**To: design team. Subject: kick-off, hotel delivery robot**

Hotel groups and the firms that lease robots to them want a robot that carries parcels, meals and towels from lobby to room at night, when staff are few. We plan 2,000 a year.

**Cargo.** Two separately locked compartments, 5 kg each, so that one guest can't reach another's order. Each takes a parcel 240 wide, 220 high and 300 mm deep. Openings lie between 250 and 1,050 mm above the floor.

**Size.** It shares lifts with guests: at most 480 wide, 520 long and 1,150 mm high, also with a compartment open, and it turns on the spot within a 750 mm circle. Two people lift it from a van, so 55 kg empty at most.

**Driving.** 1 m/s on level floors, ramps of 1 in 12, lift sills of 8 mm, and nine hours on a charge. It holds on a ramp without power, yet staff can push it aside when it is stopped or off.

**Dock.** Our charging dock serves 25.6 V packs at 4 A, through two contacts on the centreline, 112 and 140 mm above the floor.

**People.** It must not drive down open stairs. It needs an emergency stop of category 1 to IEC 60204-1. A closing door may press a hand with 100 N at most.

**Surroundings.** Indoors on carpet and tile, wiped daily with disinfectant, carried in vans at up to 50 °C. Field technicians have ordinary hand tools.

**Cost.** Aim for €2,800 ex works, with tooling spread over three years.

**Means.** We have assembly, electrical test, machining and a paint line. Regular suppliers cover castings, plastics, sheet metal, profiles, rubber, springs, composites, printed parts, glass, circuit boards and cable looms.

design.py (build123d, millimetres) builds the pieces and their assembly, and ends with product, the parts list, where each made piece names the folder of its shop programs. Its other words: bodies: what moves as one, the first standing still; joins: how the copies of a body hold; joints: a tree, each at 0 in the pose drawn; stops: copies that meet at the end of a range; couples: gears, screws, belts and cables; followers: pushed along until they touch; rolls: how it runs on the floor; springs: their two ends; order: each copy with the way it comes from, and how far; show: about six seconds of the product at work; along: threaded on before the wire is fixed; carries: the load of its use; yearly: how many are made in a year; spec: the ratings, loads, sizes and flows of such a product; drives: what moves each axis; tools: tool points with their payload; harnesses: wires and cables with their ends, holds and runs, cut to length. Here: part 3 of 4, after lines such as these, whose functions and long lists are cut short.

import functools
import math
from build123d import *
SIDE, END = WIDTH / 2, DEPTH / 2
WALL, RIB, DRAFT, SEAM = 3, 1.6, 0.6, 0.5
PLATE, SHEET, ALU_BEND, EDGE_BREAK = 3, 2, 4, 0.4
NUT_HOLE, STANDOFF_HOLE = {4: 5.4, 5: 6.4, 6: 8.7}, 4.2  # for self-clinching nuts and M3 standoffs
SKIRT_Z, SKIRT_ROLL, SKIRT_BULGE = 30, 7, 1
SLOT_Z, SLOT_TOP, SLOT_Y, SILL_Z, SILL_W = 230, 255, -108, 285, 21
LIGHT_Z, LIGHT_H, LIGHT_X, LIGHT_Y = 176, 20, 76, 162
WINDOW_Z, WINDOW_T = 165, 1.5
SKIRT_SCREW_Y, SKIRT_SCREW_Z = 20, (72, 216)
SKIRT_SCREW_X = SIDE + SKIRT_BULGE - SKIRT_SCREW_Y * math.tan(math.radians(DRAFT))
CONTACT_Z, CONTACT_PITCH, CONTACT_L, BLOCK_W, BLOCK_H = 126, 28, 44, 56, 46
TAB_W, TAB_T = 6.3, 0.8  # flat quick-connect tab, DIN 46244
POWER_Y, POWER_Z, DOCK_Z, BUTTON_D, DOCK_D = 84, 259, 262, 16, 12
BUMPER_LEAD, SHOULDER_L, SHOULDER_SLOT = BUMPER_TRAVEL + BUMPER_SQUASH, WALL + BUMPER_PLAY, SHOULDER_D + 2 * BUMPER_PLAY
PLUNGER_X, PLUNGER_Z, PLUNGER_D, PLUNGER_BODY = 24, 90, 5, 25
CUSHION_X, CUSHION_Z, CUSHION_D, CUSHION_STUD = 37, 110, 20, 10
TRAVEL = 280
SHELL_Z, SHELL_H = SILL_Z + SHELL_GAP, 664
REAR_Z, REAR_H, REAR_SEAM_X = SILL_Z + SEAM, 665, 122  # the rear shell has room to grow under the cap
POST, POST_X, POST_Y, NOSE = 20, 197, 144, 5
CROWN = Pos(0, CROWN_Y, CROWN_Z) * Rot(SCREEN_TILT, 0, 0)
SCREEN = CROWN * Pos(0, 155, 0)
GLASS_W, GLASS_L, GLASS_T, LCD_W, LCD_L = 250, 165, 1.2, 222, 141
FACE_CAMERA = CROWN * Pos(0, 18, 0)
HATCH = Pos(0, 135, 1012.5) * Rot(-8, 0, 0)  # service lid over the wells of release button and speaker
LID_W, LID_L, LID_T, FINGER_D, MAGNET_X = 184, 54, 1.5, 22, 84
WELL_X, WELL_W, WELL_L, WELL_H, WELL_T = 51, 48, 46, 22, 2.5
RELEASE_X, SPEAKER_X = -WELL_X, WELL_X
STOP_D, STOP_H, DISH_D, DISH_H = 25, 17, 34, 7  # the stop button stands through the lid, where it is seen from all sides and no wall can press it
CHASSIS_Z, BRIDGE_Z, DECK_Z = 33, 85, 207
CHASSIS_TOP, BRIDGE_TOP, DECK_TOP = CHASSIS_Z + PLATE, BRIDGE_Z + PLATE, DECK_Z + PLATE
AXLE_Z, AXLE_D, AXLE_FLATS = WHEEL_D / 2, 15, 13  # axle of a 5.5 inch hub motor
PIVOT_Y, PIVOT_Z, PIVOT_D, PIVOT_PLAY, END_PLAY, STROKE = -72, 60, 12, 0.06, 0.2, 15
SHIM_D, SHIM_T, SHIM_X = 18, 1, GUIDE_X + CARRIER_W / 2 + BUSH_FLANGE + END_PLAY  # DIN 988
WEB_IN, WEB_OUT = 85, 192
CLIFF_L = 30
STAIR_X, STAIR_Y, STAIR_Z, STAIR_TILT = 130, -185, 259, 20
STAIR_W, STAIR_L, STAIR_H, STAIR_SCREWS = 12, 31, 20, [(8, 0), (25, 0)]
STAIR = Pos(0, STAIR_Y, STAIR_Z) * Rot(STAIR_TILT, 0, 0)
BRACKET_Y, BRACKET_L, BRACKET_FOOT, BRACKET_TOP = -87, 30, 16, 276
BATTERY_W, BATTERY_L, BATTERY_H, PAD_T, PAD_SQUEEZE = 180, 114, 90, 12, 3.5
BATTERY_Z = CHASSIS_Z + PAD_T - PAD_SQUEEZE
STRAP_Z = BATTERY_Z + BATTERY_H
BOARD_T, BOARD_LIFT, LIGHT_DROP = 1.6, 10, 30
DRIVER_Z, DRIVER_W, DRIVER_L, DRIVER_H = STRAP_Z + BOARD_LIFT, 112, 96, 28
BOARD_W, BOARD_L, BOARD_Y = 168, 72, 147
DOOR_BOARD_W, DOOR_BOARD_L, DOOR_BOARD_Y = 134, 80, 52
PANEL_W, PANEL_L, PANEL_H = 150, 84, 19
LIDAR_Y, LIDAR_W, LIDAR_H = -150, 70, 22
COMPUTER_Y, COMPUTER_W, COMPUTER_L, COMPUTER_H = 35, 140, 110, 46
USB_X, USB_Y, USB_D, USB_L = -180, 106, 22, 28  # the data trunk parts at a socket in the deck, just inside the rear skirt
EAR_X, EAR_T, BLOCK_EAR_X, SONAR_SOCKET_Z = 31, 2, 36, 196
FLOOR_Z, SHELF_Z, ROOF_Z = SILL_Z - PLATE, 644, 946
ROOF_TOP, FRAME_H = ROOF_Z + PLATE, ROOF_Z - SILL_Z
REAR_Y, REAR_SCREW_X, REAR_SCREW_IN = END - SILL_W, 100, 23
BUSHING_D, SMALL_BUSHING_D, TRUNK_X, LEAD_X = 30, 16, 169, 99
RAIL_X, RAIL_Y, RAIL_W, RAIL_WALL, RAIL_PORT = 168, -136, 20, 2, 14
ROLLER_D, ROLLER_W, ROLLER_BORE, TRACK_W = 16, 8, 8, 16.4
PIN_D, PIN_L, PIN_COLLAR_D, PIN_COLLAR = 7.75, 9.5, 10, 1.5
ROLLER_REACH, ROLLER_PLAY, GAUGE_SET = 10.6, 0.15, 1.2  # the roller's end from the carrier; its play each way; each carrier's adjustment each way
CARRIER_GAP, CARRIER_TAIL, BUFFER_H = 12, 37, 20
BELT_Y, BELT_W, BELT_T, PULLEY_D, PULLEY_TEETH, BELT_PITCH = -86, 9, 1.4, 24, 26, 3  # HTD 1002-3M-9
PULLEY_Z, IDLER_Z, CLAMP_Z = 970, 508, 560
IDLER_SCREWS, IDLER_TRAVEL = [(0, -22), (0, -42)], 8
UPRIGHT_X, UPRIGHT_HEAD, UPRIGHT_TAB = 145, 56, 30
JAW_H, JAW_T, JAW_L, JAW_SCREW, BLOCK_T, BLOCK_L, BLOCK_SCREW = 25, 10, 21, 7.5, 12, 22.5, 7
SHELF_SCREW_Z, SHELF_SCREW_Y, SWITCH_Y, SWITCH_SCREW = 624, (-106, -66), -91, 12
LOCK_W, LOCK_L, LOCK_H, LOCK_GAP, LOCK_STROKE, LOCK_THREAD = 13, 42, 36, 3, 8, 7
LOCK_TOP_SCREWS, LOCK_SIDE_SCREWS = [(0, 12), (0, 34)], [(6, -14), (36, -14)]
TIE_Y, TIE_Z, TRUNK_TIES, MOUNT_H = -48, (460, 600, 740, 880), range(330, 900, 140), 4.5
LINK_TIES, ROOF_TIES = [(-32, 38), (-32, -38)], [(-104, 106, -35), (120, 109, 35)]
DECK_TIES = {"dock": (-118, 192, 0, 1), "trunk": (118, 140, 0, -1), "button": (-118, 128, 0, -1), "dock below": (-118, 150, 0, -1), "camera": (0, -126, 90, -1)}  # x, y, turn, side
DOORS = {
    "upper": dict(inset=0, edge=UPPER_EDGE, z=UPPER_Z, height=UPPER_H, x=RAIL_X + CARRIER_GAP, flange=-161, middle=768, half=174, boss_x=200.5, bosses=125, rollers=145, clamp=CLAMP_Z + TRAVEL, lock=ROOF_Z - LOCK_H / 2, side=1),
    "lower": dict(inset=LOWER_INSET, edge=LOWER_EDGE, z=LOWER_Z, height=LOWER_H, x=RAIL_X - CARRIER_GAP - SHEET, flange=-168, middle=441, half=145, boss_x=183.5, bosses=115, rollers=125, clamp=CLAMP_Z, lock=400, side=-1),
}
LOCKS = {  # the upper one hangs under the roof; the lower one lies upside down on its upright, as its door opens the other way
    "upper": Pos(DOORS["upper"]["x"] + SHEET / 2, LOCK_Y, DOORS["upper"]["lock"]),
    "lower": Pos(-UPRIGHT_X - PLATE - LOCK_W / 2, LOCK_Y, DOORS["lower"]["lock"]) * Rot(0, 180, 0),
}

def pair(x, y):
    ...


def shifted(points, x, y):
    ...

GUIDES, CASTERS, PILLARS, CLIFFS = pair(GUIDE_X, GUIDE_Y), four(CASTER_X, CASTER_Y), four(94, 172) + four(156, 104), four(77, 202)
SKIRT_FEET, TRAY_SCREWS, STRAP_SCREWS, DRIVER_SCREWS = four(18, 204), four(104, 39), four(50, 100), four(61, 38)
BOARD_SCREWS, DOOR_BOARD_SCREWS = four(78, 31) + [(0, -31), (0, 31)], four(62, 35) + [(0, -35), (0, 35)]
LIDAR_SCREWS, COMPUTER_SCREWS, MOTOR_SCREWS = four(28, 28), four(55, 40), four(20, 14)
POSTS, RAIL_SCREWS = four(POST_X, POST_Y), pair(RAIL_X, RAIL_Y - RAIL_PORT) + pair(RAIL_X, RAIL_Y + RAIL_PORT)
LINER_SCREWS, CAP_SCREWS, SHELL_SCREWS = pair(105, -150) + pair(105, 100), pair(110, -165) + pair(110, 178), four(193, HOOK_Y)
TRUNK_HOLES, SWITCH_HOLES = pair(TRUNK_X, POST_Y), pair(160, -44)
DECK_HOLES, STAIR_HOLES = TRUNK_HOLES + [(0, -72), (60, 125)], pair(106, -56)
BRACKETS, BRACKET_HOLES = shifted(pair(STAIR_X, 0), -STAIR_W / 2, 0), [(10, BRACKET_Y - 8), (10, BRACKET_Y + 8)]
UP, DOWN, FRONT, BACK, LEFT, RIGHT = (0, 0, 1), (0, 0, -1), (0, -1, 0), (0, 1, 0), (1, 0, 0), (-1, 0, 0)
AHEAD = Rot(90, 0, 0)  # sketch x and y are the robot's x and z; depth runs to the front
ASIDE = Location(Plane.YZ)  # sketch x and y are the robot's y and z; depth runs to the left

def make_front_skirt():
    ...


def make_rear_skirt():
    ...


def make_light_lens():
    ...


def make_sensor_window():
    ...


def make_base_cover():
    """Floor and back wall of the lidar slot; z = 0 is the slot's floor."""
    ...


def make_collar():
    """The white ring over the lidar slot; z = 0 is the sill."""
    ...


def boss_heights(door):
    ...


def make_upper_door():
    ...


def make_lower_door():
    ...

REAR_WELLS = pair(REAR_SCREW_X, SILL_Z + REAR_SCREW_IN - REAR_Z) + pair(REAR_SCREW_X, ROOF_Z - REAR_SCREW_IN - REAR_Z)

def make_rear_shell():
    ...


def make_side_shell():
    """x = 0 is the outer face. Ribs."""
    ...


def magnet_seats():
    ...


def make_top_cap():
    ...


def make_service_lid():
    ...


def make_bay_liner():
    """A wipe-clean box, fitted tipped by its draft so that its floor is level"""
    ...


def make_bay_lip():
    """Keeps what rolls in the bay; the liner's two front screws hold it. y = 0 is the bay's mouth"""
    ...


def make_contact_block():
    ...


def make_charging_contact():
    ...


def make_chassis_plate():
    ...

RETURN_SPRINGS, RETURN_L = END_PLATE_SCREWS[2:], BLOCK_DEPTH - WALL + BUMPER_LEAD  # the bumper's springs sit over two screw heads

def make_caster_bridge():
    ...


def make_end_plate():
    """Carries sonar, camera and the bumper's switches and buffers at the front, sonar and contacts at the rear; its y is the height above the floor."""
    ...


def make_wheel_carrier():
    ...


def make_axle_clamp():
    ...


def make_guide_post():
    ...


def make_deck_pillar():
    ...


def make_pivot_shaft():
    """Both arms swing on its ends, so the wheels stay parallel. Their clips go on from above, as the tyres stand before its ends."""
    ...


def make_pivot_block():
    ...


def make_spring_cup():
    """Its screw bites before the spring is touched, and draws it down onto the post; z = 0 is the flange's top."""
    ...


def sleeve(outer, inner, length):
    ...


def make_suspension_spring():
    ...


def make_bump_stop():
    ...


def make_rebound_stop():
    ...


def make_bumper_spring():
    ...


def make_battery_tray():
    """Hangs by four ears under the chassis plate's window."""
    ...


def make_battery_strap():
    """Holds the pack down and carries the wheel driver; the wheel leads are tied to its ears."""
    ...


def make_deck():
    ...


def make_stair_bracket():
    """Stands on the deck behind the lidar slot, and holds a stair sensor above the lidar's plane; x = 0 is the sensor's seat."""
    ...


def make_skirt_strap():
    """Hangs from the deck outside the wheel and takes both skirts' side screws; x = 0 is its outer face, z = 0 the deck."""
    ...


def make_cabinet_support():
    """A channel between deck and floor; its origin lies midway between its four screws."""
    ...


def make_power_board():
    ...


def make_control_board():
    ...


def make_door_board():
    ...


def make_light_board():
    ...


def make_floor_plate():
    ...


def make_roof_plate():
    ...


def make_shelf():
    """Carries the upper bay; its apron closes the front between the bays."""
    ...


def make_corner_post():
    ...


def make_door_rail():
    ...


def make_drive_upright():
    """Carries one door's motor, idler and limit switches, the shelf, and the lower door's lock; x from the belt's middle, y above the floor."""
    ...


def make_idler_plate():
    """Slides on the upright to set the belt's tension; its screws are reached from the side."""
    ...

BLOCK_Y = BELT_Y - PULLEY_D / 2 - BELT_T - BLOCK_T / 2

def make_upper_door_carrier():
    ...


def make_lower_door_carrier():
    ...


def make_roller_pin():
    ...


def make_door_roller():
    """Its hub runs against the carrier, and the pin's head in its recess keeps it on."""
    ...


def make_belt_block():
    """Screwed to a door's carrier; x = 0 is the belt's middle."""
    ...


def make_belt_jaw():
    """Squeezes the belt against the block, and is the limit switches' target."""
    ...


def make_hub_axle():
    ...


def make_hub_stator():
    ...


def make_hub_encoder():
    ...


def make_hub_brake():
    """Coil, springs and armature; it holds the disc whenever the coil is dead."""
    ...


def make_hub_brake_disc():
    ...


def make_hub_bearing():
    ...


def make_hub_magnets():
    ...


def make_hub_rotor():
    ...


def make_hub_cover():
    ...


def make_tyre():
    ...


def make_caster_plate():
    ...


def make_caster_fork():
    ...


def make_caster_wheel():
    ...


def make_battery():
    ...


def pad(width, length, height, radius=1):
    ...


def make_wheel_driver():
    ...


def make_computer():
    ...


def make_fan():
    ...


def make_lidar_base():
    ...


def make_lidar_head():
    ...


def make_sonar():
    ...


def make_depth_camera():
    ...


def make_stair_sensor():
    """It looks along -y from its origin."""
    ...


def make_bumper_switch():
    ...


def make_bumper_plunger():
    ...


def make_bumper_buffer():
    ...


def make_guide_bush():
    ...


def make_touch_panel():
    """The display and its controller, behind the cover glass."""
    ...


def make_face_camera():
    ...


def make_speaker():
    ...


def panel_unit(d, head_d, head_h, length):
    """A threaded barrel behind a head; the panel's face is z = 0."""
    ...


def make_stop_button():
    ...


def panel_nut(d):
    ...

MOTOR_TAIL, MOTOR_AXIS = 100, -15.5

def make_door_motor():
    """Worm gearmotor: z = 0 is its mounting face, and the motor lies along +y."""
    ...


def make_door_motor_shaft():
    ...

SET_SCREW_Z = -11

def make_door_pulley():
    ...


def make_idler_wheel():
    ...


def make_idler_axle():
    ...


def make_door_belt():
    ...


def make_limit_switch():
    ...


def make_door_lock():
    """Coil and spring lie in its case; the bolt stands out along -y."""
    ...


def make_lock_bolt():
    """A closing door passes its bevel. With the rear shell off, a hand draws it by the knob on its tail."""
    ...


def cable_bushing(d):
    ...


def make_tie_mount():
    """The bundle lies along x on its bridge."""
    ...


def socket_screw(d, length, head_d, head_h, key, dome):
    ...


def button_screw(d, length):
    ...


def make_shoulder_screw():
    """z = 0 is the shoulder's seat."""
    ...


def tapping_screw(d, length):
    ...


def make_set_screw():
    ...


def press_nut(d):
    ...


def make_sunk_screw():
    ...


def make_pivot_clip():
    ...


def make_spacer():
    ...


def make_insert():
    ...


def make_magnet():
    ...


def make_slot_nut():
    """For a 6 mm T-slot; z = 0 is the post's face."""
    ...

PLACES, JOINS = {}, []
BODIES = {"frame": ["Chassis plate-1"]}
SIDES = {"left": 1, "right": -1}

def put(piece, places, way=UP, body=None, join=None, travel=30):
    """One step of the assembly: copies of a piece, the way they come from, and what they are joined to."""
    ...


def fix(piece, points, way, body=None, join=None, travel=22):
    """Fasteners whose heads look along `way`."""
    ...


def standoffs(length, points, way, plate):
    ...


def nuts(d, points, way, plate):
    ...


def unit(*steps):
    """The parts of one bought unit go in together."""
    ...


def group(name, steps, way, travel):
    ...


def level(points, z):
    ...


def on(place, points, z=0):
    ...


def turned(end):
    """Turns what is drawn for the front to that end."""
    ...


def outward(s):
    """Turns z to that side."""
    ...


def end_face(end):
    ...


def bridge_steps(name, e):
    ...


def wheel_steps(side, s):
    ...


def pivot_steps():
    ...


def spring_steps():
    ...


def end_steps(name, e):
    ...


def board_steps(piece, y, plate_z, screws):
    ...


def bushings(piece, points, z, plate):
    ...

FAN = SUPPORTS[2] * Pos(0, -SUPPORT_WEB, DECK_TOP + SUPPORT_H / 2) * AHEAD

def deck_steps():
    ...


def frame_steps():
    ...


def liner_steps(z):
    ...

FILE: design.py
def shelf_steps():
    steps = [put("Shelf", [Pos(0, 0, SHELF_Z)]), nuts(4, level(LINER_SCREWS, SHELF_Z), DOWN, "Shelf-1")]
    slots = shifted(IDLER_SCREWS, BELT_Y, IDLER_Z)
    for k, (name, door) in enumerate(DOORS.items(), 1):
        s = door["side"]
        way, face, idler = (s, 0, 0), s * (UPRIGHT_X + PLATE), Pos(s * RAIL_X, BELT_Y, IDLER_Z) * outward(s)
        upright = Pos(min(face, s * UPRIGHT_X), BELT_Y, 0) * ASIDE
        switches = [Pos(face, SWITCH_Y, CLAMP_Z + up) * outward(s) for up in (0, TRAVEL)]
        steps += [
            nuts(4, [(s * (UPRIGHT_X - SHEET), y, SHELF_SCREW_Z) for y in SHELF_SCREW_Y], (-s, 0, 0), "Shelf-1"),
            put("Drive upright", [upright], way),
            nuts(4, [(s * UPRIGHT_X, y, z) for y, z in slots], (-s, 0, 0), f"Drive upright-{k}"),
            fix("Screw M4x8", [(face, y, SHELF_SCREW_Z) for y in SHELF_SCREW_Y], way),
            *group(f"{name} tensioner", [
                put("Idler plate", [Pos(s * PLATE, 0, IDLER_Z) * upright]),
                unit(put("Idler axle", [idler], way), put("Idler wheel", [idler], body=f"{name} idler")),
                fix("Screw M5x10", [(face, BELT_Y, IDLER_Z)], (-s, 0, 0)),
            ], way, 30),
            fix("Screw M4x8", [(face + s * PLATE, y, z) for y, z in slots], way),
            put("Limit switch", switches, way),
            fix("Screw M3x6", [spot for place in switches for spot in on(place, pair(SWITCH_SCREW, 0), 3)], way)]
    seats = level(pair(POST_X, POST_Y - POST / 2), SHELF_SCREW_Z)
    return group("shelf", steps, UP, 700) + [
        put("Slot nut", [Pos(seat) * AHEAD for seat in seats], travel=340),
        fix("Screw M4x6", [(x, y - SHEET, z) for x, y, z in seats], FRONT)]


def buffers(door, end):
    """Rubber stops in this door's tracks, at the bottom (-1) or the top (1) of its travel."""
    opens = -door["side"]
    z = door["middle"] + end * (door["rollers"] + ROLLER_D / 2 + BUFFER_H / 2 + TRAVEL * (end == opens))
    places = [Pos(s * (RAIL_X + door["side"] * RAIL_WALL / 2), RAIL_Y, z) * outward(s * door["side"]) for s in SIDES.values()]
    return [put("Door buffer", [place], join=(f"Door rail-{k}", "glue"), travel=PULLEY_Z - z) for k, place in enumerate(places, 1)]


ROLLERS = []  # each roller's name, its door and its middle


def door_steps(name):
    door, body = DOORS[name], f"{name} door"
    d, pins = door["side"], RAIL_X + door["side"] * CARRIER_GAP
    steps = [
        put(body.capitalize(), [Pos(0, 0, door["z"])], body=body),
        put(body.capitalize() + " carrier", [Pos(s * door["x"], RAIL_Y, door["middle"]) * Rot(0, 90 - 90 * s, 0) for s in SIDES.values()], BACK, body),
        fix("Tapping screw 2.9x9.5", [(s * door["boss_x"], door["flange"] + SHEET, z) for s in SIDES.values() for z in boss_heights(door)], BACK, body)]
    for s in SIDES.values():
        w = -s * d
        seats = [Pos(s * pins, RAIL_Y, door["middle"] + k * door["rollers"]) * outward(w) for k in (-1, 1)]
        for seat in seats:
            roller = f"roller {len(ROLLERS) + 1}"
            ROLLERS.append((roller, body, on(seat, [(0, 0)], ROLLER_REACH - ROLLER_W / 2)[0]))
            steps += group(roller, [
                put("Roller pin", [seat * Pos(0, 0, PIN_L) * Rot(180, 0, 0)], body=body),
                put("Door roller", [seat * Pos(0, 0, ROLLER_REACH) * Rot(180, 0, 0)], (-w, 0, 0), roller),
            ], (w, 0, 0), 30)
        steps.append(fix("Screw M4x8", [on(seat, [(0, 0)], -SHEET)[0] for seat in seats], (-w, 0, 0), body))
    steps += [
        put("Belt block", [Pos(d * RAIL_X, BLOCK_Y, door["clamp"])], RIGHT, body),
        fix("Screw M4x10", [(d * pins + SHEET, BLOCK_Y, door["clamp"] + k * BLOCK_SCREW) for k in (-1, 1)], LEFT, body)]
    return buffers(door, -1) + group(body, steps, UP, PULLEY_Z + 40 - door["z"]) + buffers(door, 1)


def lock_steps():
    steps = [unit(put("Door lock", [place], BACK), put("Lock bolt", [place], body=f"{name} lock")) for name, place in LOCKS.items()]
    return steps + [
        fix("Screw M3x8", on(LOCKS["upper"], LOCK_TOP_SCREWS, LOCK_H / 2 + PLATE), UP),
        fix("Screw M3x16", on(LOCKS["lower"] * ASIDE, LOCK_SIDE_SCREWS, LOCK_W / 2), RIGHT)]


def drive_steps(name):
    door = DOORS[name]
    s = door["side"]
    way, inward, face = (s, 0, 0), (-s, 0, 0), s * UPRIGHT_X
    motor, pulley = (Pos(x, BELT_Y, PULLEY_Z) * outward(s) for x in (face, s * RAIL_X))
    jaw = BELT_Y - PULLEY_D / 2
    return [
        unit(put("Door motor", [motor], inward), put("Door motor shaft", [motor], body=f"{name} pulley")),
        fix("Screw M4x10", on(motor, [(v, u) for u, v in MOTOR_SCREWS], PLATE), way),
        put("Door pulley", [pulley], way, f"{name} pulley"),
        fix("Set screw", on(pulley, [(0, 9)], SET_SCREW_Z), BACK, f"{name} pulley"),
        {"put": put("Door belt", [Pos(s * RAIL_X, BELT_Y, (PULLEY_Z + IDLER_Z) / 2)])["put"], "in_place": "threaded"},
        put("Belt jaw", [Pos(s * RAIL_X, jaw + JAW_T / 2, door["clamp"])], way, f"{name} door"),
        fix("Screw M3x20", [(s * RAIL_X + x, jaw + JAW_T, door["clamp"]) for x in (-JAW_SCREW, JAW_SCREW)], BACK, f"{name} door")]


WELL = HATCH * Pos(0, 0, -WELL_H)
STOP = HATCH * Pos(0, 0, -DISH_H)
PANEL = SCREEN * Pos(0, 0, -GLASS_T)

ANTENNAS = [CROWN * Pos(x, 56, -WALL - 1) for x in (-62, 0, 62)]


def cap_steps():
    crown, hatch = Plane(CROWN).z_dir, Plane(HATCH).z_dir
    return group("cap", [
        put("Top cap", [Pos(0, 0, 0)]),
        fix("Insert", level(CAP_SCREWS, ROOF_TOP), DOWN, join=("Top cap-1", "press")),  # knurled and melted in
        put("Magnet", magnet_seats(), join=("Top cap-1", "glue")),
        unit(put("Touch glass", [PANEL], crown, join=("Top cap-1", "glue")), put("Touch panel", [PANEL], join=("Touch glass-1", "glue"))),
        put("Face camera", [FACE_CAMERA], -crown, join=("Top cap-1", "glue")),
        put("Antenna", ANTENNAS, -crown, join=("Top cap-1", "glue")),
        put("Speaker", [WELL * Pos(SPEAKER_X, 0, -WELL_T)], -hatch, join=("Top cap-1", "glue")),
        put("Stop button", [STOP], hatch, travel=45),
        put("Nut M16", [STOP * Pos(0, 0, -WELL_T - 3)], -hatch),
        put("Release button", [WELL * Pos(RELEASE_X, 0)], hatch, travel=45),
        put("Nut M16", [WELL * Pos(RELEASE_X, 0, -WELL_T - 3)], -hatch),
    ], UP, 70) + [
        {"put": fix("Screw M4x10", level(CAP_SCREWS[:2], ROOF_Z), DOWN)["put"], "path": [[0, 0, -120], [0, -100, 0]],  # through the open upper bay
         "aside": {name: [0, 0, -TRAVEL] for name in BODIES["upper door"] + [BODIES[roller][0] for roller, door, _ in ROLLERS if door == "upper door"]}},
        fix("Screw M4x10", level(CAP_SCREWS[2:], ROOF_Z), DOWN)]


def skirt_steps(name, e):
    skirt, way, body = f"{name.capitalize()} skirt", (0, e, 0), "bumper" if name == "front" else None
    lead = BUMPER_LEAD * (name == "front")
    place = turned(e) * Pos(0, -lead)
    steps = [put(skirt, [place], body=body), put("Light lens", [place * Pos(0, 0, LIGHT_Z) * Rot(0, flip, 0) for flip in (0, 180)], way, body, (skirt + "-1", "glue"))]
    foot_screw, foot, side_screw, side = "Screw M4x12", SKIRT_Z, "Sunk screw", SKIRT_SCREW_X
    if name == "front":
        steps.append(put("Sensor window", [place * AHEAD * Pos(0, WINDOW_Z, END - WINDOW_T)], way, body, (skirt + "-1", "glue")))
        steps.append(put("Bumper spring", [end_face(e) * Pos(spot) for spot in RETURN_SPRINGS], BACK))
        foot_screw, foot, side_screw, side = "Shoulder screw", CHASSIS_Z, "Shoulder screw", SKIRT_SCREW_X - WALL
    steps = group(skirt.lower(), steps, way, END + 10) + [fix(foot_screw, on(turned(e), SKIRT_FEET[:2], foot), DOWN)]
    for s in SIDES.values():
        steps.append(fix(side_screw, [(s * side, e * (SKIRT_SCREW_Y + lead), z) for z in SKIRT_SCREW_Z], (s, 0, 0)))
    return steps


def shell_steps(s):
    shell = put("Side shell", [Rot(0, 0, 90 - 90 * s) * Pos(SIDE, 0, SHELL_Z)])
    return [{"put": shell["put"], "path": [[0, 0, 10], [40 * s, 0, 0]]}, fix("Screw M4x10", [(x, y, SHELL_Z + SHELL_H) for x, y in SHELL_SCREWS if x * s > 0], UP)]


# Machine screws and set screws carry a pre-applied thread-locking patch.
ORDER = [
    put("Chassis plate", [Pos(0, 0, CHASSIS_Z)]),
    nuts(5, level(TRAY_SCREWS, CHASSIS_TOP), UP, "Chassis plate-1"),
    fix("Cliff sensor", level(CLIFFS, CHASSIS_Z), DOWN, travel=CLIFF_L + 5),
    fix("Nut M12", level(CLIFFS, CHASSIS_TOP), UP, travel=CLIFF_L),
    *bridge_steps("front", -1),
    *bridge_steps("rear", 1),
    *pivot_steps(),
    put("Rebound stop", [Pos(x, y, CHASSIS_TOP) for x, y in GUIDES]),
    *wheel_steps("left", 1),
    *wheel_steps("right", -1),
    *spring_steps(),
    *group("strap", [put("Battery strap", [Pos(0, 0, STRAP_Z)]), standoffs(BOARD_LIFT, level(DRIVER_SCREWS, STRAP_Z), UP, "Battery strap-1")], UP, 130),
    fix("Screw M4x8", level(STRAP_SCREWS, BRIDGE_TOP + SHEET), UP),
    *group("battery", [
        put("Battery tray", [Pos(0, 0, CHASSIS_Z - SHEET)]),
        put("Battery pad", [Pos(0, y, CHASSIS_Z) for _, y in TRAY_SCREWS[::2]], join=("Battery tray-1", "glue")),
        put("Battery", [Pos(0, 0, BATTERY_Z)]),
    ], DOWN, 110),
    fix("Screw M5x8", level(TRAY_SCREWS, CHASSIS_Z - SHEET), DOWN),
    put("Wheel driver", [Pos(0, 0, DRIVER_Z)]),
    fix("Screw M3x8", level(DRIVER_SCREWS, DRIVER_Z + EAR_T), UP),
    put("Tie mount", [Pos(x, y, DRIVER_Z + DRIVER_H) * Rot(0, 0, 90) for x, y in LINK_TIES], join=("Wheel driver-1", "glue")),
    *board_steps("Power board", BOARD_Y, BRIDGE_Z, BOARD_SCREWS),
    *board_steps("Control board", -BOARD_Y, BRIDGE_Z, BOARD_SCREWS),
    *end_steps("front", -1),
    *end_steps("rear", 1),
    *deck_steps(),
    *frame_steps(),
    *shelf_steps(),
    *liner_steps(SILL_Z),
    *liner_steps(SHELF_Z + SHEET),
    *door_steps("lower"),
    *door_steps("upper"),
    *group("roof", [
        put("Roof plate", [Pos(0, 0, ROOF_Z)]),
        nuts(4, level(SHELL_SCREWS, ROOF_Z), DOWN, "Roof plate-1"),
        nuts(4, level(pair(REAR_SCREW_X, REAR_Y - PLATE), ROOF_Z - REAR_SCREW_IN), FRONT, "Roof plate-1"),
        standoffs(BOARD_LIFT, level(shifted(DOOR_BOARD_SCREWS, 0, DOOR_BOARD_Y), ROOF_Z), UP, "Roof plate-1"),
        bushings("Cable bushing", TRUNK_HOLES, ROOF_TOP, "Roof plate-1"),
        bushings("Small bushing", SWITCH_HOLES, ROOF_TOP, "Roof plate-1"),
        put("Tie mount", [Pos(x, y, ROOF_TOP) * Rot(0, 0, turn) for x, y, turn in ROOF_TIES], join=("Roof plate-1", "glue")),
    ], UP, 90),
    fix("Screw M5x16", level(POSTS + RAIL_SCREWS, ROOF_TOP), UP),
    *lock_steps(),
    *drive_steps("upper"),
    *drive_steps("lower"),
    *board_steps("Door board", DOOR_BOARD_Y, ROOF_Z, DOOR_BOARD_SCREWS),
    *shell_steps(1),
    *shell_steps(-1),
    *cap_steps(),
    put("Service lid", [HATCH * Pos(0, 0, -LID_T)], Plane(HATCH).z_dir, "service lid"),
    put("Rear shell", [turned(1) * Pos(0, 0, REAR_Z)], BACK, travel=80),
    fix("Screw M4x10", [(x, REAR_Y + 2.5, REAR_Z + z) for x, z in REAR_WELLS], BACK, travel=35),
    *skirt_steps("front", -1),
    *skirt_steps("rear", 1),
]
JOINS += [[f"{stop}-{k}", f"Guide post-{k}", "press"] for stop in ("Bump stop", "Rebound stop") for k in (1, 2)]


# ---------------------------------------------------------------- wiring

PLUGS = {  # housing, and its nets from pin 1
    "battery": ("XT60", ["GND", "VBAT"]),
    "drive": ("XT60", ["GND", "VMOT"]),
    "charge": ("XT30", ["GND", "VCHG"]),
    "power": ("JST VH 2", ["VKEY", "VSYS"]),
    "link": ("JST PHD 2x8", ["+5V", "GND", "+12V", "GND", "CANH", "CANL", "RS_A", "RS_B", "ENABLE", "GAUGE", "DOCK", "LIGHT", "LIVE", "CHARGER", "PRIME", "RELEASE"]),
    "trunk": ("JST XH 10", ["VSYS", "GND", "VDOOR", "GND", "CANH", "CANL", "HOLD", "RUN", "VPUSH", "RELEASE"]),
    "computer": ("JST XH 4", ["V12", "GND", "CANH", "CANL"]),
    "fan": ("JST XH 2", ["+12V", "GND"]),
    "dock": ("JST PH 3", ["+5V", "GND", "DOCK"]),
    "sonar": ("JST PH 4", ["+5V", "GND", "RS_A", "RS_B"]),
    "light": ("JST PH 2", ["+12V", "LIGHT"]),
    "can": ("JST PH 5", ["CANH", "CANL", "GND", "LIFT2", "LIFT1"]),
    **{f"{side} brake": ("JST XH 2", [f"BRAKE{k}", "GND"]) for k, side in enumerate(SIDES, 1)},
    "bumper": ("JST XH 4", ["BUMP2", "GND", "BUMP1", "GND"]),
    "cliff": ("JST PH 4", ["+5V", "GND", "RS_A", "RS_B"]),
    "stair": ("JST PH 4", ["+5V", "GND", "RS_A", "RS_B"]),
    "run": ("JST PH 2", ["RUN", "GND"]),
    "gauge": ("JST XH 3", ["RS_A", "RS_B", "GND"]),  # another series than the dock receiver's, which carries 5 V
    "display": ("JST VH 2", ["V12", "GND"]),
    "stop": ("JST XH 4", ["VSYS", "STOP", "VSYS", "RUN"]),
    "release": ("JST PH 2", ["VPUSH", "RELEASE"]),
    **{f"{name} motor": ("JST XH 6", [f"M{k}A", f"M{k}B", "+5V", "GND", f"HALL{k}A", f"HALL{k}B"]) for k, name in enumerate(DOORS, 1)},
    **{f"{name} limits": ("JST PH 8", ["+12V", "GND", f"LOW{k}", "+12V", "GND", f"HIGH{k}", "VDOOR", f"LOCK{k}"]) for k, name in enumerate(DOORS, 1)},
}
SOCKETS = {  # from J1; of two alike, the left one is first
    "Power board": ["battery", "drive", "charge", "power", "link", "trunk", "computer", "fan", "dock", "sonar", "light", "light", "cliff", "cliff", "run", "gauge"],
    "Control board": ["link", "can", "sonar", "bumper", "light", "light", "cliff", "cliff", "stair", "stair", "left brake", "right brake"],
    "Door board": ["trunk", "display", "stop", "release", "upper motor", "lower motor", "upper limits", "lower limits"],
    "Light board": ["light"],
}
SIGNAL_COLOURS = ["violet", "grey", "yellow", "green", "white", "blue", "orange", "brown"]
PHASES, ENCODER = ["U", "V", "W"], ["+5V", "GND", "A", "B", "HALL_U", "HALL_V", "HALL_W"]
COIL_AMPS = {"LIFT1": 0.3, "LIFT2": 0.3, "VPUSH": 0.6, "RELEASE": 0.6}  # the brakes' feeds


def socket(board, name, k=0, copy=1):
    return {"board": f"{board} board-{copy}", "ref": f"J{SOCKETS[board + ' board'].index(name) + k + 1}"}


def port(copy, by, at, out, row=LEFT, place=Location()):
    """A socket or lead of a bought unit."""
    spot = lambda v: (place * Pos(v)).position
    return {"on": copy, "by": by, "at": tuple(spot(at)), "out": tuple(spot(out) - place.position), "row": tuple(spot(row) - place.position)}


def tie(copy, at, along):
    return {"tie": copy, "at": at, "along": along}


def wires(nets, size, amps, to="b", first=1, start="a"):
    """Pin to pin. Supplies are red, returns black; signals carry next to nothing."""
    rows = []
    for k, net in enumerate(nets):
        colour = "black" if net == "GND" else "red" if net[0] in "+V" and len(net) > 1 else SIGNAL_COLOURS[k % len(SIGNAL_COLOURS)]
        loaded = colour in ("black", "red") or net in PHASES or net[0] == "M" or len(nets) == 2
        rows.append([net, f"{start}.{first + k}", f"{to}.{k + 1}", f"{size} {colour}", COIL_AMPS.get(net, amps if loaded else 0.05)])
    return rows


def loom(name, after, a, b, way, nets, size, amps, cover="twisted", **holds):
    return {"name": name, "after": after, "ends": {"a": a, "b": b}, "holds": holds, "runs": [{"via": ["a", *way, "b"], "cover": cover}], "wires": wires(nets, size, amps)}


def board_loom(name, after, board, plug, b, way, size="AWG26", amps=0.1, k=0, **more):
    return loom(name, after, socket(board, plug, k), b, way, PLUGS[plug][1], size, amps, **more)


def ready_made(name, after, a, b, way, kind="USB cable", d=3.2, amps=0.5, **holds):
    return {"name": name, "after": after, "ends": {"a": a, "b": b}, "holds": holds, "runs": [["a", *way, "b"]], "cables": [{"kind": kind, "d": d, "from": "a", "to": "b", "amps": amps}]}


def driver_port(by, x, end):
    return port("Wheel driver-1", by, (x, end * DRIVER_L / 2, DRIVER_Z + 13), (0, end, 0))


def computer_port(by, x, end):
    return port("Computer-1", by, (x, COMPUTER_Y + end * COMPUTER_L / 2, DECK_TOP + 24), (0, end, 0))


def panel_port(by, x, end):
    return port("Touch panel-1", by, (x, end * PANEL_L / 2, -13), (0, end, 0), place=PANEL)


def wheel_loom(k, side, s):
    """The lead hangs in a loop between the axle and the battery strap, which takes the suspension's travel."""
    return {"name": f"{side.capitalize()} wheel", "after": "Control board-1",
            "ends": {"hub": port(f"Hub axle-{k}", "lead", (s * LEAD_X, 12, AXLE_Z), BACK) | {"pitch": 0.6}, "phases": driver_port("MR30", s * 46, -1), "encoder": driver_port("JST PH 7", s * 23, -1),
                     "brake": socket("Control", f"{side} brake")},
            "holds": {"ear": tie("Battery strap-1", (s * LEAD_X, 0, STRAP_Z + SHEET + 3.4), FRONT), "fork": {"at": (s * 72, -80, DRIVER_Z + 10), "along": (-s, 0, 0)}},
            "runs": [{"via": ["hub", 140, (s * LEAD_X, 58, 103), "ear", 95, "fork"], "cover": "braid"}, ["fork", 40, "phases"], ["fork", 65, "encoder"], ["fork", 70, "brake"]],
            "wires": wires(PHASES, "AWG18 silicone", 7, "phases", start="hub") + wires(ENCODER, "AWG28 silicone", 0.1, "encoder", 4, "hub")
                     + wires(PLUGS[f"{side} brake"][1], "AWG28 silicone", 0.3, "brake", 11, "hub")}


def limit_loom(k, name, s):
    """A door's two limit switches and its lock."""
    x, y = s * (UPRIGHT_X + PLATE + 2), TIE_Y
    ends = {end: port(f"Limit switch-{2 * k - 1 + i}", "lead", (s * (UPRIGHT_X + PLATE + 3), SWITCH_Y + 5, CLAMP_Z + i * TRAVEL), BACK, UP) for i, end in enumerate(("low", "high"))}
    ends["lock"] = port(f"Door lock-{k}", "lead", (0, LOCK_L, -13), BACK, place=LOCKS[name])
    nets = PLUGS[f"{name} limits"][1]
    lowest, lock_run = (1, ["lock", 80, "t3"]) if name == "upper" else (0, ["lock", 55, "t0", 141, "t1"])
    return {"name": f"{name.capitalize()} limits", "after": "Door board-1", "ends": {"a": socket("Door", f"{name} limits") | {"fitted_in_place": True, "keyed": "label"}, **ends},
            "holds": {f"t{i}": tie(f"Drive upright-{k}", (x, y, z), UP) for i, z in enumerate(TIE_Z) if i >= lowest},
            "runs": [lock_run, ["low", 65, "t1", 141, "t2", 141, "t3"], ["high", 65, "t3"],
                     {"via": ["t3", 260, (*SWITCH_HOLES[k - 1], ROOF_Z), (s * 158, 0, 972), (s * 120, 42, 985), "a"], "cover": "braid"}],
            "wires": wires(nets[:3], "AWG26", 0.05, "low") + wires(nets[3:6], "AWG26", 0.05, "high", 4) + wires(nets[6:], "AWG24", 0.3, "lock", 7)}


def stair_loom(k, side, s):
    lead = port(f"Stair sensor-{k}", "lead", (s * STAIR_X, STAIR_L, 0), BACK, place=STAIR)
    hold = tie(f"Stair bracket-{k}", (BRACKETS[k - 1][0] + 1.4, BRACKET_Y, BRACKET_TOP - 4), FRONT)
    way = [235, (s * 104, -92, 176), (*STAIR_HOLES[k - 1], DECK_Z), "t", 72]
    return board_loom(f"{side.capitalize()} stair", "@deck", "Control", "stair", lead, way, k=k - 1, t=hold)


def mount(k, d):
    """A bundle of that diameter on the tie mount of that number."""
    place = PLACES["Tie mount"][k - 1]
    return tie(f"Tie mount-{k}", on(place, [(0, 0)], MOUNT_H + d / 2)[0], tuple(Plane(place).x_dir))


def deck_tie(name, d):
    return mount(len(LINK_TIES) + list(DECK_TIES).index(name) + 1, d)


def post_ties(s, d):
    first = len(LINK_TIES) + len(DECK_TIES) + len(TRUNK_TIES) * (s < 0)
    return {f"p{k}": mount(first + k, d) for k, _ in enumerate(TRUNK_TIES, 1)}


UP_THE_POST = [step for k, _ in enumerate(TRUNK_TIES, 1) for step in (f"p{k}", TRUNK_TIES.step + 1)][:-1]


def trunk_hole(s, z, aside=0):
    return s * TRUNK_X, POST_Y + aside, z


# Rails   VBAT   battery, 25.6 V, 30 A fuse in the pack; VCHG from the contacts, 29.2 V 4 A, through a fuse and diodes
#         VMOT   stop relay, 25.6 V, 20 A fuse: wheel driver. VDOOR branches off it, 3 A fuse: door bridges and locks, by the power trunk
#                PRIME switches its precharge on only just before the relay closes. Diodes lead braking current past the open relay into the pack
#         VPUSH  battery, ahead of power button and relay, 1 A fuse: release button, by the power trunk
#         VSYS   power button, 25.6 V, 3 A fuse: the three converters and the stop circuit
#         V12    converters, 12 V 3 A each. Power board: computer. Door board: touch panel
#         +12V   V12 behind a 1 A fuse. Power board: fan, lights. Door board: limit sensors, and its 5 V regulator for the Hall encoders
#         +5V    power board's converter behind a 1 A fuse: control board, sonars, cliff and stair sensors, dock receiver. The computer's USB feeds lidar and depth camera
#         The silicone leads bear more than their fuses: AWG12 38 A behind 30 A, AWG14 29 A behind 20 A
# Loads   hub motors and encoders: wheel driver, by the wheel looms. Brakes, 0.3 A each: control board, by the wheel looms, from the driver's LIFT or from RELEASE
#         door motors and Hall encoders: door board, by the motor looms. Limit sensors and locks, 0.3 A each: door board, by the limit looms
#         lidar, depth camera: computer, by their USB leads. Sonars, cliff and stair sensors and the pack's coulomb counter (RS485), dock receiver,
#         bumper switches and the contacts' voltage: control board, the rear ones by the link
#         Fan: power board. Face camera, speaker, antennas: touch panel
# Stop    two channels, by the stop loom and the power trunk (stop category 1, IEC 60204-1)
#         RUN    opens the wheel driver's quick-stop input: it brakes at 1.5 m/s2 into the pack, lets the brakes fall and turns its bridges off
#         HOLD   feeds the relay's coil from a capacitor for 1 to 2 s more, while a closing door backs off; then VMOT and VDOOR are dead
#         The brakes and the locks are spring-applied, so they also hold after any loss of power. LIVE reports VMOT: a welded relay bars the next start
#         While it is held, the release button feeds both brakes straight from the pack, so a stopped or switched-off robot can be pushed.
#         The robot shuts down with a tenth of its charge left for this
HARNESSES = [
    board_loom("Battery", "Control board-1", "Power", "battery", port("Battery-1", "lead", (-79, 40, STRAP_Z), UP), [165, (-70, 88, 178)], "AWG12 silicone", 14, cover="sleeve"),
    board_loom("Drive power", "Control board-1", "Power", "drive", driver_port("XT60", 6, 1) | {"keyed": "black housing and label"}, [90], "AWG14 silicone", 12, cover="sleeve"),
    board_loom("Drive CAN", "Control board-1", "Control", "can", driver_port("JST PH 5", 0, -1), [100]),
    board_loom("Link", "Control board-1", "Power", "link", socket("Control", "link"), [135, (-32, 85, 166), "t1", 77, "t2", 135, (-32, -90, 170)], amps=0.3, t1=mount(1, 4.4), t2=mount(2, 4.4)),
    board_loom("Drive stop", "Control board-1", "Power", "run", driver_port("JST PH 2", 30, 1) | {"keyed": "label"}, [110]),
    board_loom("Battery gauge", "Control board-1", "Power", "gauge", port("Battery-1", "lead", (-84, 24, STRAP_Z), UP), [175, (-86, 70, 168), (-66, 108, 150)]),
    {"name": "Bumper", "after": "Bumper switch-2",
     "ends": {"a": socket("Control", "bumper"), **{side: port(f"Bumper switch-{k}", "lead", (s * (PLUNGER_X - 4), -WEB_OUT - PLATE - 8, PLUNGER_Z + 7), UP) for k, (side, s) in enumerate(SIDES.items(), 1)}},
     "runs": [{"via": ["a", 80, (s * 12, -184, 128), side], "cover": "twisted"} for side, s in SIDES.items()],
     "wires": wires(PLUGS["bumper"][1][:2], "AWG26", 0.05, "right") + wires(PLUGS["bumper"][1][2:], "AWG26", 0.05, "left", 3)},
    {"name": "Charging", "after": "Charging contact-1",
     "ends": {"a": socket("Power", "charge"), **{end: port(f"Charging contact-{k}", "spade 6.3", (s * (CONTACT_L - TAB_T) / 2, END - 14, CONTACT_Z + s * CONTACT_PITCH / 2), FRONT, UP) for k, end, s in ((1, "plus", 1), (2, "minus", -1))}},
     "runs": [["a", 60, "plus"], ["a", 60, "minus"]], "wires": [["GND", "a.1", "minus.1", "AWG18 silicone black", 4], ["VCHG", "a.2", "plus.1", "AWG18 silicone red", 4]]},
    board_loom("Computer", "@deck", "Power", "computer", computer_port("Micro-Fit 2x2", 58, 1), [150, (64, 125, DECK_Z)], "AWG22", 1.4),
    board_loom("Fan", "@deck", "Power", "fan", port("Fan-1", "lead", (20, -6, 5), LEFT, UP, FAN), [165, (54, 128, DECK_Z)]),
    ready_made("Lidar", "Base cover-1", computer_port("USB-A", 34, -1), port("Lidar base-1", "lead", (22, LIDAR_Y + LIDAR_W / 2, DECK_TOP + 8), BACK), [80]),
    ready_made("Depth camera", "@deck", computer_port("USB-A", 0, -1), port("Depth camera-1", "USB-C", (0, -WEB_OUT - PLATE, WINDOW_Z), BACK), [105, (0, -72, DECK_Z), "t", 66], t=deck_tie("camera", 3.4)),
    board_loom("Power button", "@frame", "Power", "power", port("Power button-1", "lead", (22.3 - SIDE, POWER_Y, POWER_Z), LEFT, BACK),
               [110, "t", 145, trunk_hole(-1, DECK_Z, -5), (-168, 112, 252)], "AWG22", 1.5, t=deck_tie("button", 3.3)),
    board_loom("Dock receiver", "@frame", "Power", "dock", port("Dock receiver-1", "lead", (0, END - 16.3, DOCK_Z), FRONT),
               [115, "t1", 145, trunk_hole(-1, DECK_Z, 5), (-155, 170, 228), "t2", 140, (-40, 193, 250)], t1=deck_tie("dock below", 2.2), t2=deck_tie("dock", 2.2)),
    board_loom("Power trunk", "Door board-1", "Power", "trunk", socket("Door", "trunk"),
               [115, "t", 185, trunk_hole(1, DECK_Z), trunk_hole(1, FLOOR_Z), *UP_THE_POST, 145, trunk_hole(1, ROOF_Z), (154, 133, 968), "r", 105, (75, 77, 985)], "AWG22", 1.3,
               t=deck_tie("trunk", 6), r=mount(len(PLACES["Tie mount"]), 6), **post_ties(1, 6)),
    ready_made("Data socket", "Computer-1", port("Computer-1", "USB-A", (-COMPUTER_W / 2, 70, DECK_TOP + 20), RIGHT, BACK), port("Data socket-1", "lead", (USB_X, USB_Y, DECK_Z + USB_L), UP), [135, (-172, 106, 256), (-150, 102, 260), (-122, 80, 238)], d=4),
    ready_made("Data trunk", "Door board-1", port("Data socket-1", "USB-A", (USB_X, USB_Y, DECK_Z - 1.5), DOWN), panel_port("USB-C", -60, 1),
               [230, (-174, 124, 156), trunk_hole(-1, DECK_Z), trunk_hole(-1, FLOOR_Z), *UP_THE_POST, 165, trunk_hole(-1, ROOF_Z), (-148, 132, 972),
                "r", 370, (-85, 60, 962), (-85, -20, 958), (-50, -50, 958), (-20, -15, 965), (-15, 40, 985), (-38, 62, 998)], d=4, r=mount(len(PLACES["Tie mount"]) - 1, 4.2), **post_ties(-1, 4.2)),
    # The cap's four leads lie in service loops: it lifts 200 mm before any is taut
    board_loom("Display", "Door board-1", "Door", "display", panel_port("JST XH 2", 50, 1), [300, (-45, 88, 992), (5, 120, 972), (70, 100, 978), (72, 50, 996)], "AWG22", 0.7),
    board_loom("Stop", "@cap", "Door", "stop", port("Stop button-1", "lead", (0, 0, -20), DOWN, place=STOP), [290, (30, 104, 980), (85, 125, 958), (80, 172, 954), (35, 192, 954), (2, 165, 955)], "AWG22"),
    board_loom("Release", "@cap", "Door", "release", port("Release button-1", "lead", (RELEASE_X, 0, -20), DOWN, place=WELL), [250, (-20, 98, 984), (25, 112, 956), (50, 140, 954), (15, 160, 954), (-25, 142, 954)]),
    loom("Speaker", "Speaker-1", panel_port("JST PH 2", 25, 1) | {"keyed": "label"}, port("Speaker-1", "lead", (SPEAKER_X, -10, -11), FRONT, place=WELL), [135], ["SPEAKER", "SPEAKER_N"], "AWG26", 0.8),
    ready_made("Face camera", "Antenna-1", panel_port("JST GH 4", 0, -1), port("Face camera-1", "lead", (0, 10, -7.5), BACK, place=FACE_CAMERA), [85], d=2.4, amps=0.1),
]
for k, (place, x) in enumerate(zip(ANTENNAS, (-50, 16, 50)), 1):
    plug = port("Touch panel-1", "U.FL", (x, 5 - PANEL_L / 2, -PANEL_H), DOWN, place=PANEL) | {"exit": tuple(-Plane(PANEL).y_dir)}
    HARNESSES.append(ready_made(f"Antenna {k}", "Antenna-1", plug, port(f"Antenna-{k}", "lead", (16 * (k == 2), 6, 0), BACK, place=place), [65], "coax", 1.13, 0.05))
for k, (side, s) in enumerate(SIDES.items(), 1):
    HARNESSES += [wheel_loom(k, side, s), stair_loom(k, side, s)]
for k, (end, e, board) in enumerate((("Front", -1, "Control"), ("Rear", 1, "Power")), 1):
    HARNESSES.append(board_loom(f"{end} sonar", f"Sonar-{k}", board, "sonar", port(f"Sonar-{k}", "JST PH 4", (0, e * (WEB_OUT + PLATE), SONAR_SOCKET_Z), (0, -e, 0)), [110]))
    for i, (side, s) in enumerate(SIDES.items()):
        HARNESSES.append(board_loom(f"{end} {side} light", "@deck", board, "light", socket("Light", "light", copy=2 * k - (s * e < 0)), [140, (s * 115, e * 156, 166)], k=i))
        n = 2 * k - 1 + i
        HARNESSES.append(board_loom(f"{end} {side} cliff", "Control board-1", board, "cliff", port(f"Cliff sensor-{n}", "lead", (*CLIFFS[n - 1], CHASSIS_Z + CLIFF_L), UP), [110], k=i))
for k, (name, door) in enumerate(DOORS.items(), 1):
    s = door["side"]
    tail = port(f"Door motor-{k}", "lead", (s * (UPRIGHT_X + MOTOR_AXIS), BELT_Y + MOTOR_TAIL, PULLEY_Z), BACK)
    HARNESSES += [limit_loom(k, name, s), board_loom(f"{name.capitalize()} motor", "Door board-1", "Door", f"{name} motor", tail, [120, (s * 70, 20, 988), (s * 112, 30, 972)], "AWG24", 0.56)]


def copies(name, piece):
    return [place * piece for place in PLACES[name]]


if __name__ == "__main__":
    assembly = Compound(children=[
        *copies("Chassis plate", make_chassis_plate()),  # Chassis plate
        *copies("Caster bridge", make_caster_bridge()),  # Caster bridge
        *copies("End plate", make_end_plate()),  # End plate
        *copies("Wheel carrier", make_wheel_carrier()),  # Wheel carrier
        *copies("Axle clamp", make_axle_clamp()),  # Axle clamp
        *copies("Pivot shaft", make_pivot_shaft()),  # Pivot shaft
        *copies("Pivot block", make_pivot_block()),  # Pivot block
        *copies("Guide post", make_guide_post()),  # Guide post
        *copies("Spring cup", make_spring_cup()),  # Spring cup
        *copies("Deck pillar", make_deck_pillar()),  # Deck pillar
        *copies("Suspension spring", make_suspension_spring()),  # Suspension spring
        *copies("Bump stop", make_bump_stop()),  # Bump stop
        *copies("Rebound stop", make_rebound_stop()),  # Rebound stop
        *copies("Bumper spring", make_bumper_spring()),  # Bumper spring
        *copies("Battery tray", make_battery_tray()),  # Battery tray
        *copies("Battery strap", make_battery_strap()),  # Battery strap
        *copies("Deck", make_deck()),  # Deck
        *copies("Stair bracket", make_stair_bracket()),  # Stair bracket
        *copies("Skirt strap", make_skirt_strap()),  # Skirt strap
        *copies("Cabinet support", make_cabinet_support()),  # Cabinet support
        *copies("Contact block", make_contact_block()),  # Contact block
        *copies("Charging contact", make_charging_contact()),  # Charging contact
        *copies("Power board", make_power_board()),  # Power board
        *copies("Control board", make_control_board()),  # Control board
        *copies("Door board", make_door_board()),  # Door board
        *copies("Light board", make_light_board()),  # Light board
        *copies("Floor plate", make_floor_plate()),  # Floor plate
        *copies("Roof plate", make_roof_plate()),  # Roof plate
        *copies("Shelf", make_shelf()),  # Shelf
        *copies("Corner post", make_corner_post()),  # Corner post
        *copies("Door rail", make_door_rail()),  # Door rail
        *copies("Drive upright", make_drive_upright()),  # Drive upright
        *copies("Idler plate", make_idler_plate()),  # Idler plate
        *copies("Bay liner", make_bay_liner()),  # Bay liner
        *copies("Bay lip", make_bay_lip()),  # Bay lip
        *copies("Upper door carrier", make_upper_door_carrier()),  # Upper door carrier
        *copies("Lower door carrier", make_lower_door_carrier()),  # Lower door carrier
        *copies("Roller pin", make_roller_pin()),  # Roller pin
        *copies("Door roller", make_door_roller()),  # Door roller
        *copies("Belt block", make_belt_block()),  # Belt block
        *copies("Belt jaw", make_belt_jaw()),  # Belt jaw
        *copies("Front skirt", make_front_skirt()),  # Front skirt
        *copies("Rear skirt", make_rear_skirt()),  # Rear skirt
        *copies("Light lens", make_light_lens()),  # Light lens
        *copies("Sensor window", make_sensor_window()),  # Sensor window
        *copies("Base cover", make_base_cover()),  # Base cover
        *copies("Collar", make_collar()),  # Collar
        *copies("Upper door", make_upper_door()),  # Upper door
        *copies("Lower door", make_lower_door()),  # Lower door
        *copies("Side shell", make_side_shell()),  # Side shell
        *copies("Rear shell", make_rear_shell()),  # Rear shell
        *copies("Top cap", make_top_cap()),  # Top cap
        *copies("Service lid", make_service_lid()),  # Service lid
        *copies("Hub axle", make_hub_axle()),  # Hub axle
        *copies("Hub stator", make_hub_stator()),  # Hub stator
        *copies("Hub encoder", make_hub_encoder()),  # Hub encoder
        *copies("Hub brake", make_hub_brake()),  # Hub brake
        *copies("Hub brake disc", make_hub_brake_disc()),  # Hub brake disc
        *copies("Hub bearing", make_hub_bearing()),  # Hub bearing
        *copies("Hub magnets", make_hub_magnets()),  # Hub magnets
        *copies("Hub rotor", make_hub_rotor()),  # Hub rotor
        *copies("Hub cover", make_hub_cover()),  # Hub cover
        *copies("Tyre", make_tyre()),  # Tyre
        *copies("Caster plate", make_caster_plate()),  # Caster plate
        *copies("Caster fork", make_caster_fork()),  # Caster fork
        *copies("Caster wheel", make_caster_wheel()),  # Caster wheel
        *copies("Battery", make_battery()),  # Battery
        *copies("Wheel driver", make_wheel_driver()),  # Wheel driver
        *copies("Computer", make_computer()),  # Computer
        *copies("Fan", make_fan()),  # Fan
        *copies("Lidar base", make_lidar_base()),  # Lidar base
        *copies("Lidar head", make_lidar_head()),  # Lidar head
        *copies("Sonar", make_sonar()),  # Sonar
        *copies("Depth camera", make_depth_camera()),  # Depth camera
        *copies("Touch panel", make_touch_panel()),  # Touch panel
        *copies("Face camera", make_face_camera()),  # Face camera
        *copies("Speaker", make_speaker()),  # Speaker
        *copies("Stop button", make_stop_button()),  # Stop button
        *copies("Door motor", make_door_motor()),  # Door motor
        *copies("Door motor shaft", make_door_motor_shaft()),  # Door motor shaft
        *copies("Door pulley", make_door_pulley()),  # Door pulley
        *copies("Idler axle", make_idler_axle()),  # Idler axle
        *copies("Idler wheel", make_idler_wheel()),  # Idler wheel
        *copies("Door belt", make_door_belt()),  # Door belt
        *copies("Limit switch", make_limit_switch()),  # Limit switch
        *copies("Door lock", make_door_lock()),  # Door lock
        *copies("Lock bolt", make_lock_bolt()),  # Lock bolt
        *copies("Tie mount", make_tie_mount()),  # Tie mount
        *copies("Set screw", make_set_screw()),  # Set screw
        *copies("Press nut M4", press_nut(4)),  # Press nut M4
        *copies("Press nut M5", press_nut(5)),  # Press nut M5
        *copies("Press nut M6", press_nut(6)),  # Press nut M6
        *copies("Insert", make_insert()),  # Insert
        *copies("Slot nut", make_slot_nut()),  # Slot nut

        *copies("Touch glass", pad(GLASS_W, GLASS_L, GLASS_T, 8)),  # Touch glass
        *copies("Antenna", pad(46, 12, 1)),  # Antenna
        *copies("Bumper switch", make_bumper_switch()),  # Bumper switch
        *copies("Bumper plunger", make_bumper_plunger()),  # Bumper plunger
        *copies("Bumper buffer", make_bumper_buffer()),  # Bumper buffer
        *copies("Stair sensor", make_stair_sensor()),  # Stair sensor
        *copies("Cliff sensor", panel_unit(DOCK_D, 15, 1.5, CLIFF_L)),  # Cliff sensor
        *copies("Battery pad", pad(160, 15, PAD_T)),  # Battery pad
        *copies("Door buffer", pad(BUFFER_H, 15, 8.5)),  # Door buffer
        *copies("Guide bush", make_guide_bush()),  # Guide bush
        *copies("Pivot shim", sleeve(SHIM_D, PIVOT_D, SHIM_T)),  # Pivot shim
        *copies("Pivot clip", make_pivot_clip()),  # Pivot clip
        *copies("Power button", panel_unit(BUTTON_D, 19, 1.5, 22)),  # Power button
        *copies("Release button", panel_unit(BUTTON_D, 19, 3, 20)),  # Release button
        *copies("Dock receiver", panel_unit(DOCK_D, 15, 1.5, 16)),  # Dock receiver
        *copies("Data socket", panel_unit(USB_D, 26, 1.5, USB_L)),  # Data socket
        *copies("Nut M22", panel_nut(USB_D)),  # Nut M22
        *copies("Nut M16", panel_nut(BUTTON_D)),  # Nut M16
        *copies("Nut M12", panel_nut(DOCK_D)),  # Nut M12
        *copies("Cable bushing", cable_bushing(BUSHING_D)),  # Cable bushing
        *copies("Small bushing", cable_bushing(SMALL_BUSHING_D)),  # Small bushing
        *copies("Magnet", make_magnet()),  # Magnet
        *copies("Standoff M3x10", sleeve(STANDOFF_HOLE, 3, BOARD_LIFT)),  # Standoff M3x10
        *copies("Spacer", make_spacer()),  # Spacer
        *copies("Sunk screw", make_sunk_screw()),  # Sunk screw
        *copies("Shoulder screw", make_shoulder_screw()),  # Shoulder screw
        *copies("Cap screw M6x60", socket_screw(6, 60, 10, 6, 5, 0.5)),  # Cap screw M6x60
        *copies("Tapping screw 2.9x9.5", tapping_screw(2.9, 9.5)),  # Tapping screw 2.9x9.5
        *copies("Tapping screw 3.5x13", tapping_screw(3.5, 13)),  # Tapping screw 3.5x13
        *copies("Screw M3x6", button_screw(3, 6)),  # Screw M3x6
        *copies("Screw M3x8", button_screw(3, 8)),  # Screw M3x8
        *copies("Screw M3x16", button_screw(3, 16)),  # Screw M3x16
        *copies("Screw M3x20", button_screw(3, 20)),  # Screw M3x20
        *copies("Screw M4x6", button_screw(4, 6)),  # Screw M4x6
        *copies("Screw M4x8", button_screw(4, 8)),  # Screw M4x8
        *copies("Screw M4x10", button_screw(4, 10)),  # Screw M4x10
        *copies("Screw M4x12", button_screw(4, 12)),  # Screw M4x12
        *copies("Screw M5x8", button_screw(5, 8)),  # Screw M5x8
        *copies("Screw M5x10", button_screw(5, 10)),  # Screw M5x10
        *copies("Screw M5x14", button_screw(5, 14)),  # Screw M5x14
        *copies("Screw M5x16", button_screw(5, 16)),  # Screw M5x16
        *copies("Screw M6x10", button_screw(6, 10)),  # Screw M6x10
        *copies("Screw M6x12", button_screw(6, 12)),  # Screw M6x12
        *copies("Screw M6x20", button_screw(6, 20)),  # Screw M6x20
    ])


# ---------------------------------------------------------------- product

WHITE, BLACK, STEEL, ALU = "#f1f0ec plastic", "#131a24 plastic", "mild steel S235", "aluminium 5052-H32"
MADE = [  # material, finish, pieces
    ("ABS", WHITE, ["Top cap", "Collar"]),
    ("PC-ABS", WHITE, ["Front skirt", "Rear skirt"]),
    ("PC-ABS", BLACK, ["Upper door", "Lower door"]),
    ("ABS", BLACK, ["Side shell", "Rear shell"]),
    ("ABS", "#a9adb3 plastic", ["Base cover"]),
    ("ABS", "#d9dadc plastic", ["Bay liner"]),
    ("PC-ABS V0", WHITE, ["Contact block"]),
    ("PC", "#d8eaff plastic", ["Light lens"]),
    ("acrylic", "#4a2e3a plastic", ["Sensor window"]),
    ("steel DC01", "#f1f0ec paint", ["Service lid"]),
    (STEEL, "black paint", ["Chassis plate"]),
    (STEEL, "zinc steel", ["Caster bridge", "End plate", "Axle clamp", "Skirt strap", "Cabinet support", "Drive upright", "Idler plate", "Belt block", "Belt jaw"]),
    ("steel DC01", "zinc steel", ["Battery tray", "Battery strap", "Stair bracket"]),
    ("steel DC01", "black paint", ["Upper door carrier", "Lower door carrier"]),
    (ALU, "aluminium", ["Deck", "Floor plate", "Roof plate", "Shelf", "Bay lip"]),
    ("aluminium 6061-T6", "aluminium", ["Wheel carrier", "Pivot block", "Spring cup", "Deck pillar"]),
    ("steel C45", "nickel", ["Pivot shaft"]),
    ("aluminium 6063-T6", "aluminium", ["Corner post"]),
    ("aluminium 6063-T6", "black anodised aluminium", ["Door rail"]),
    ("stainless steel 303", "stainless steel", ["Guide post", "Roller pin"]),
    ("spring steel", "blackened steel", ["Suspension spring", "Bumper spring"]),
    ("rubber EPDM", "black rubber", ["Bump stop", "Rebound stop"]),
    ("acetal (POM)", "white plastic", ["Door roller"]),
    ("brass C260", "nickel", ["Charging contact"]),
    ("FR4", "green plastic", ["Power board", "Control board", "Door board", "Light board"]),
]
HUB = "servo hub motor 5.5 inch, 24 V 150 W, 5 N m, with 1024-line encoder and spring-applied brake 2.5 N m"
SWITCH = "plunger switch 24 V 1 A, NC, opens after 1.5 of 14 mm, with leads"
CASTER = "swivel plate castor 63 mm, 30 kg"
LIDAR = "planar lidar 5 V 2 W, 30 m, with its brushless motor"
GEARMOTOR = "worm gear motor 24 V 1 A, 50:1, 100 rpm, 1 N m, with Hall encoder"
DISPLAY = "10.1 inch touch panel 12 V 7 W with Wi-Fi, 4G and audio"
LOCK = "solenoid bolt 24 V 0.3 A, stroke 8, locked by its spring, with hand knob and leads"
IDLER = "belt idler 24 mm with ball bearings on a hexagon stud"


def bought(name, material, finish, grams, threads=()):
    return {"bought": name, "material": material, "finish": finish, "grams": grams, "threads": list(threads)}


def threads(d, pitch, points, z0, z1, male=False):
    return [{"male": male, "d": d, "pitch": pitch, "from": [x, y, z0], "to": [x, y, z1]} for x, y in points]


AXIS = [(0, 0)]
PIECES = {
    **{name: {"folder": name.lower().replace(" ", "_"), "material": material, "finish": finish} for material, finish, names in MADE for name in names},
    "Hub axle": bought(HUB, "steel", "steel", 110),
    "Hub stator": bought(HUB, "steel", "copper", 1150),
    "Hub encoder": bought(HUB, "FR4", "green plastic", 10),
    "Hub brake": bought(HUB, "steel", "blackened steel", 170),
    "Hub brake disc": bought(HUB, "steel", "steel", 25),
    "Hub bearing": bought(HUB, "steel", "steel", 18),
    "Hub magnets": bought(HUB, "steel", "nickel", 150),
    "Hub rotor": bought(HUB, "aluminium", "aluminium", 520),
    "Hub cover": bought(HUB, "aluminium", "aluminium", 125),
    "Tyre": bought(HUB, "rubber", "black rubber", 280),
    "Caster plate": bought(CASTER, "steel", "zinc steel", 140),
    "Caster fork": bought(CASTER, "steel", "black paint", 130),
    "Caster wheel": bought(CASTER, "TPU", "dark grey plastic", 110),
    "Battery": bought("LiFePO4 battery pack 25.6 V 15 Ah with BMS protection, thermistor, 30 A fuse and RS485 coulomb counter", "ABS", "#2b56a8 plastic", 3800),
    "Wheel driver": bought("twin hub servo driver 24 V, 2 x 15 A, CAN, with quick-stop input and two high-side brake outputs", "aluminium", "black paint", 420),
    "Computer": bought("navigation computer 12 V 12 W with CAN and USB", "aluminium", "dark grey paint", 900, threads(4, 0.7, COMPUTER_SCREWS, 0, 8)),
    "Fan": bought("fan 40 x 10, 12 V 0.8 W", "PBT", "black plastic", 15),
    "Lidar base": bought(LIDAR, "PC", "black plastic", 130, threads(3, 0.5, LIDAR_SCREWS, 0, 7)),
    "Lidar head": bought(LIDAR, "PC", "black plastic", 60),
    "Sonar": bought("ultrasonic range sensor 5 V 0.1 W, RS485", "ABS", "#26262e plastic", 30),
    "Depth camera": bought("depth camera 5 V 2 W, USB-C", "aluminium", "black paint", 70),
    "Bumper switch": bought(SWITCH, "PBT", "black plastic", 8),
    "Bumper plunger": bought(SWITCH, "acetal (POM)", "white plastic", 0.5),
    "Bumper buffer": bought("rubber buffer 20 x 30, 70 Shore A, with stud M6 x 10", "rubber", "black rubber", 17, threads(6, 1, AXIS, 0, -CUSHION_STUD, True)),
    "Stair sensor": bought("time-of-flight laser distance sensor 5 V 0.35 W, 4 m, 100 Hz, RS485, with leads", "PBT", "#26262e plastic", 12),
    "Data socket": bought("USB-A panel socket M22, high retention, with its lead to a USB-A plug", "PA6", "black plastic", 15, threads(USB_D, 1, AXIS, 0, -USB_L, True)),
    "Cliff sensor": bought("infrared floor distance sensor 5 V 0.1 W, RS485, M12", "PC", "#26262e plastic", 8, threads(DOCK_D, 1, AXIS, 0, -CLIFF_L, True)),
    "Dock receiver": bought("infrared dock receiver 5 V 0.05 W, open collector, M12", "PC", "#26262e plastic", 6, threads(DOCK_D, 1, AXIS, 0, -16, True)),
    "Touch glass": bought(DISPLAY, "glass", "#9ccdf8 paint", 120),
    "Touch panel": bought(DISPLAY, "PC", "dark grey plastic", 480),
    "Face camera": bought("camera module 5 V 0.5 W, USB", "PC", "black plastic", 6),
    "Antenna": bought("self-adhesive antenna with U.FL lead", "PET", "black plastic", 2),
    "Speaker": bought("speaker 34 mm, 4 ohm 3 W", "steel", "black paint", 25),
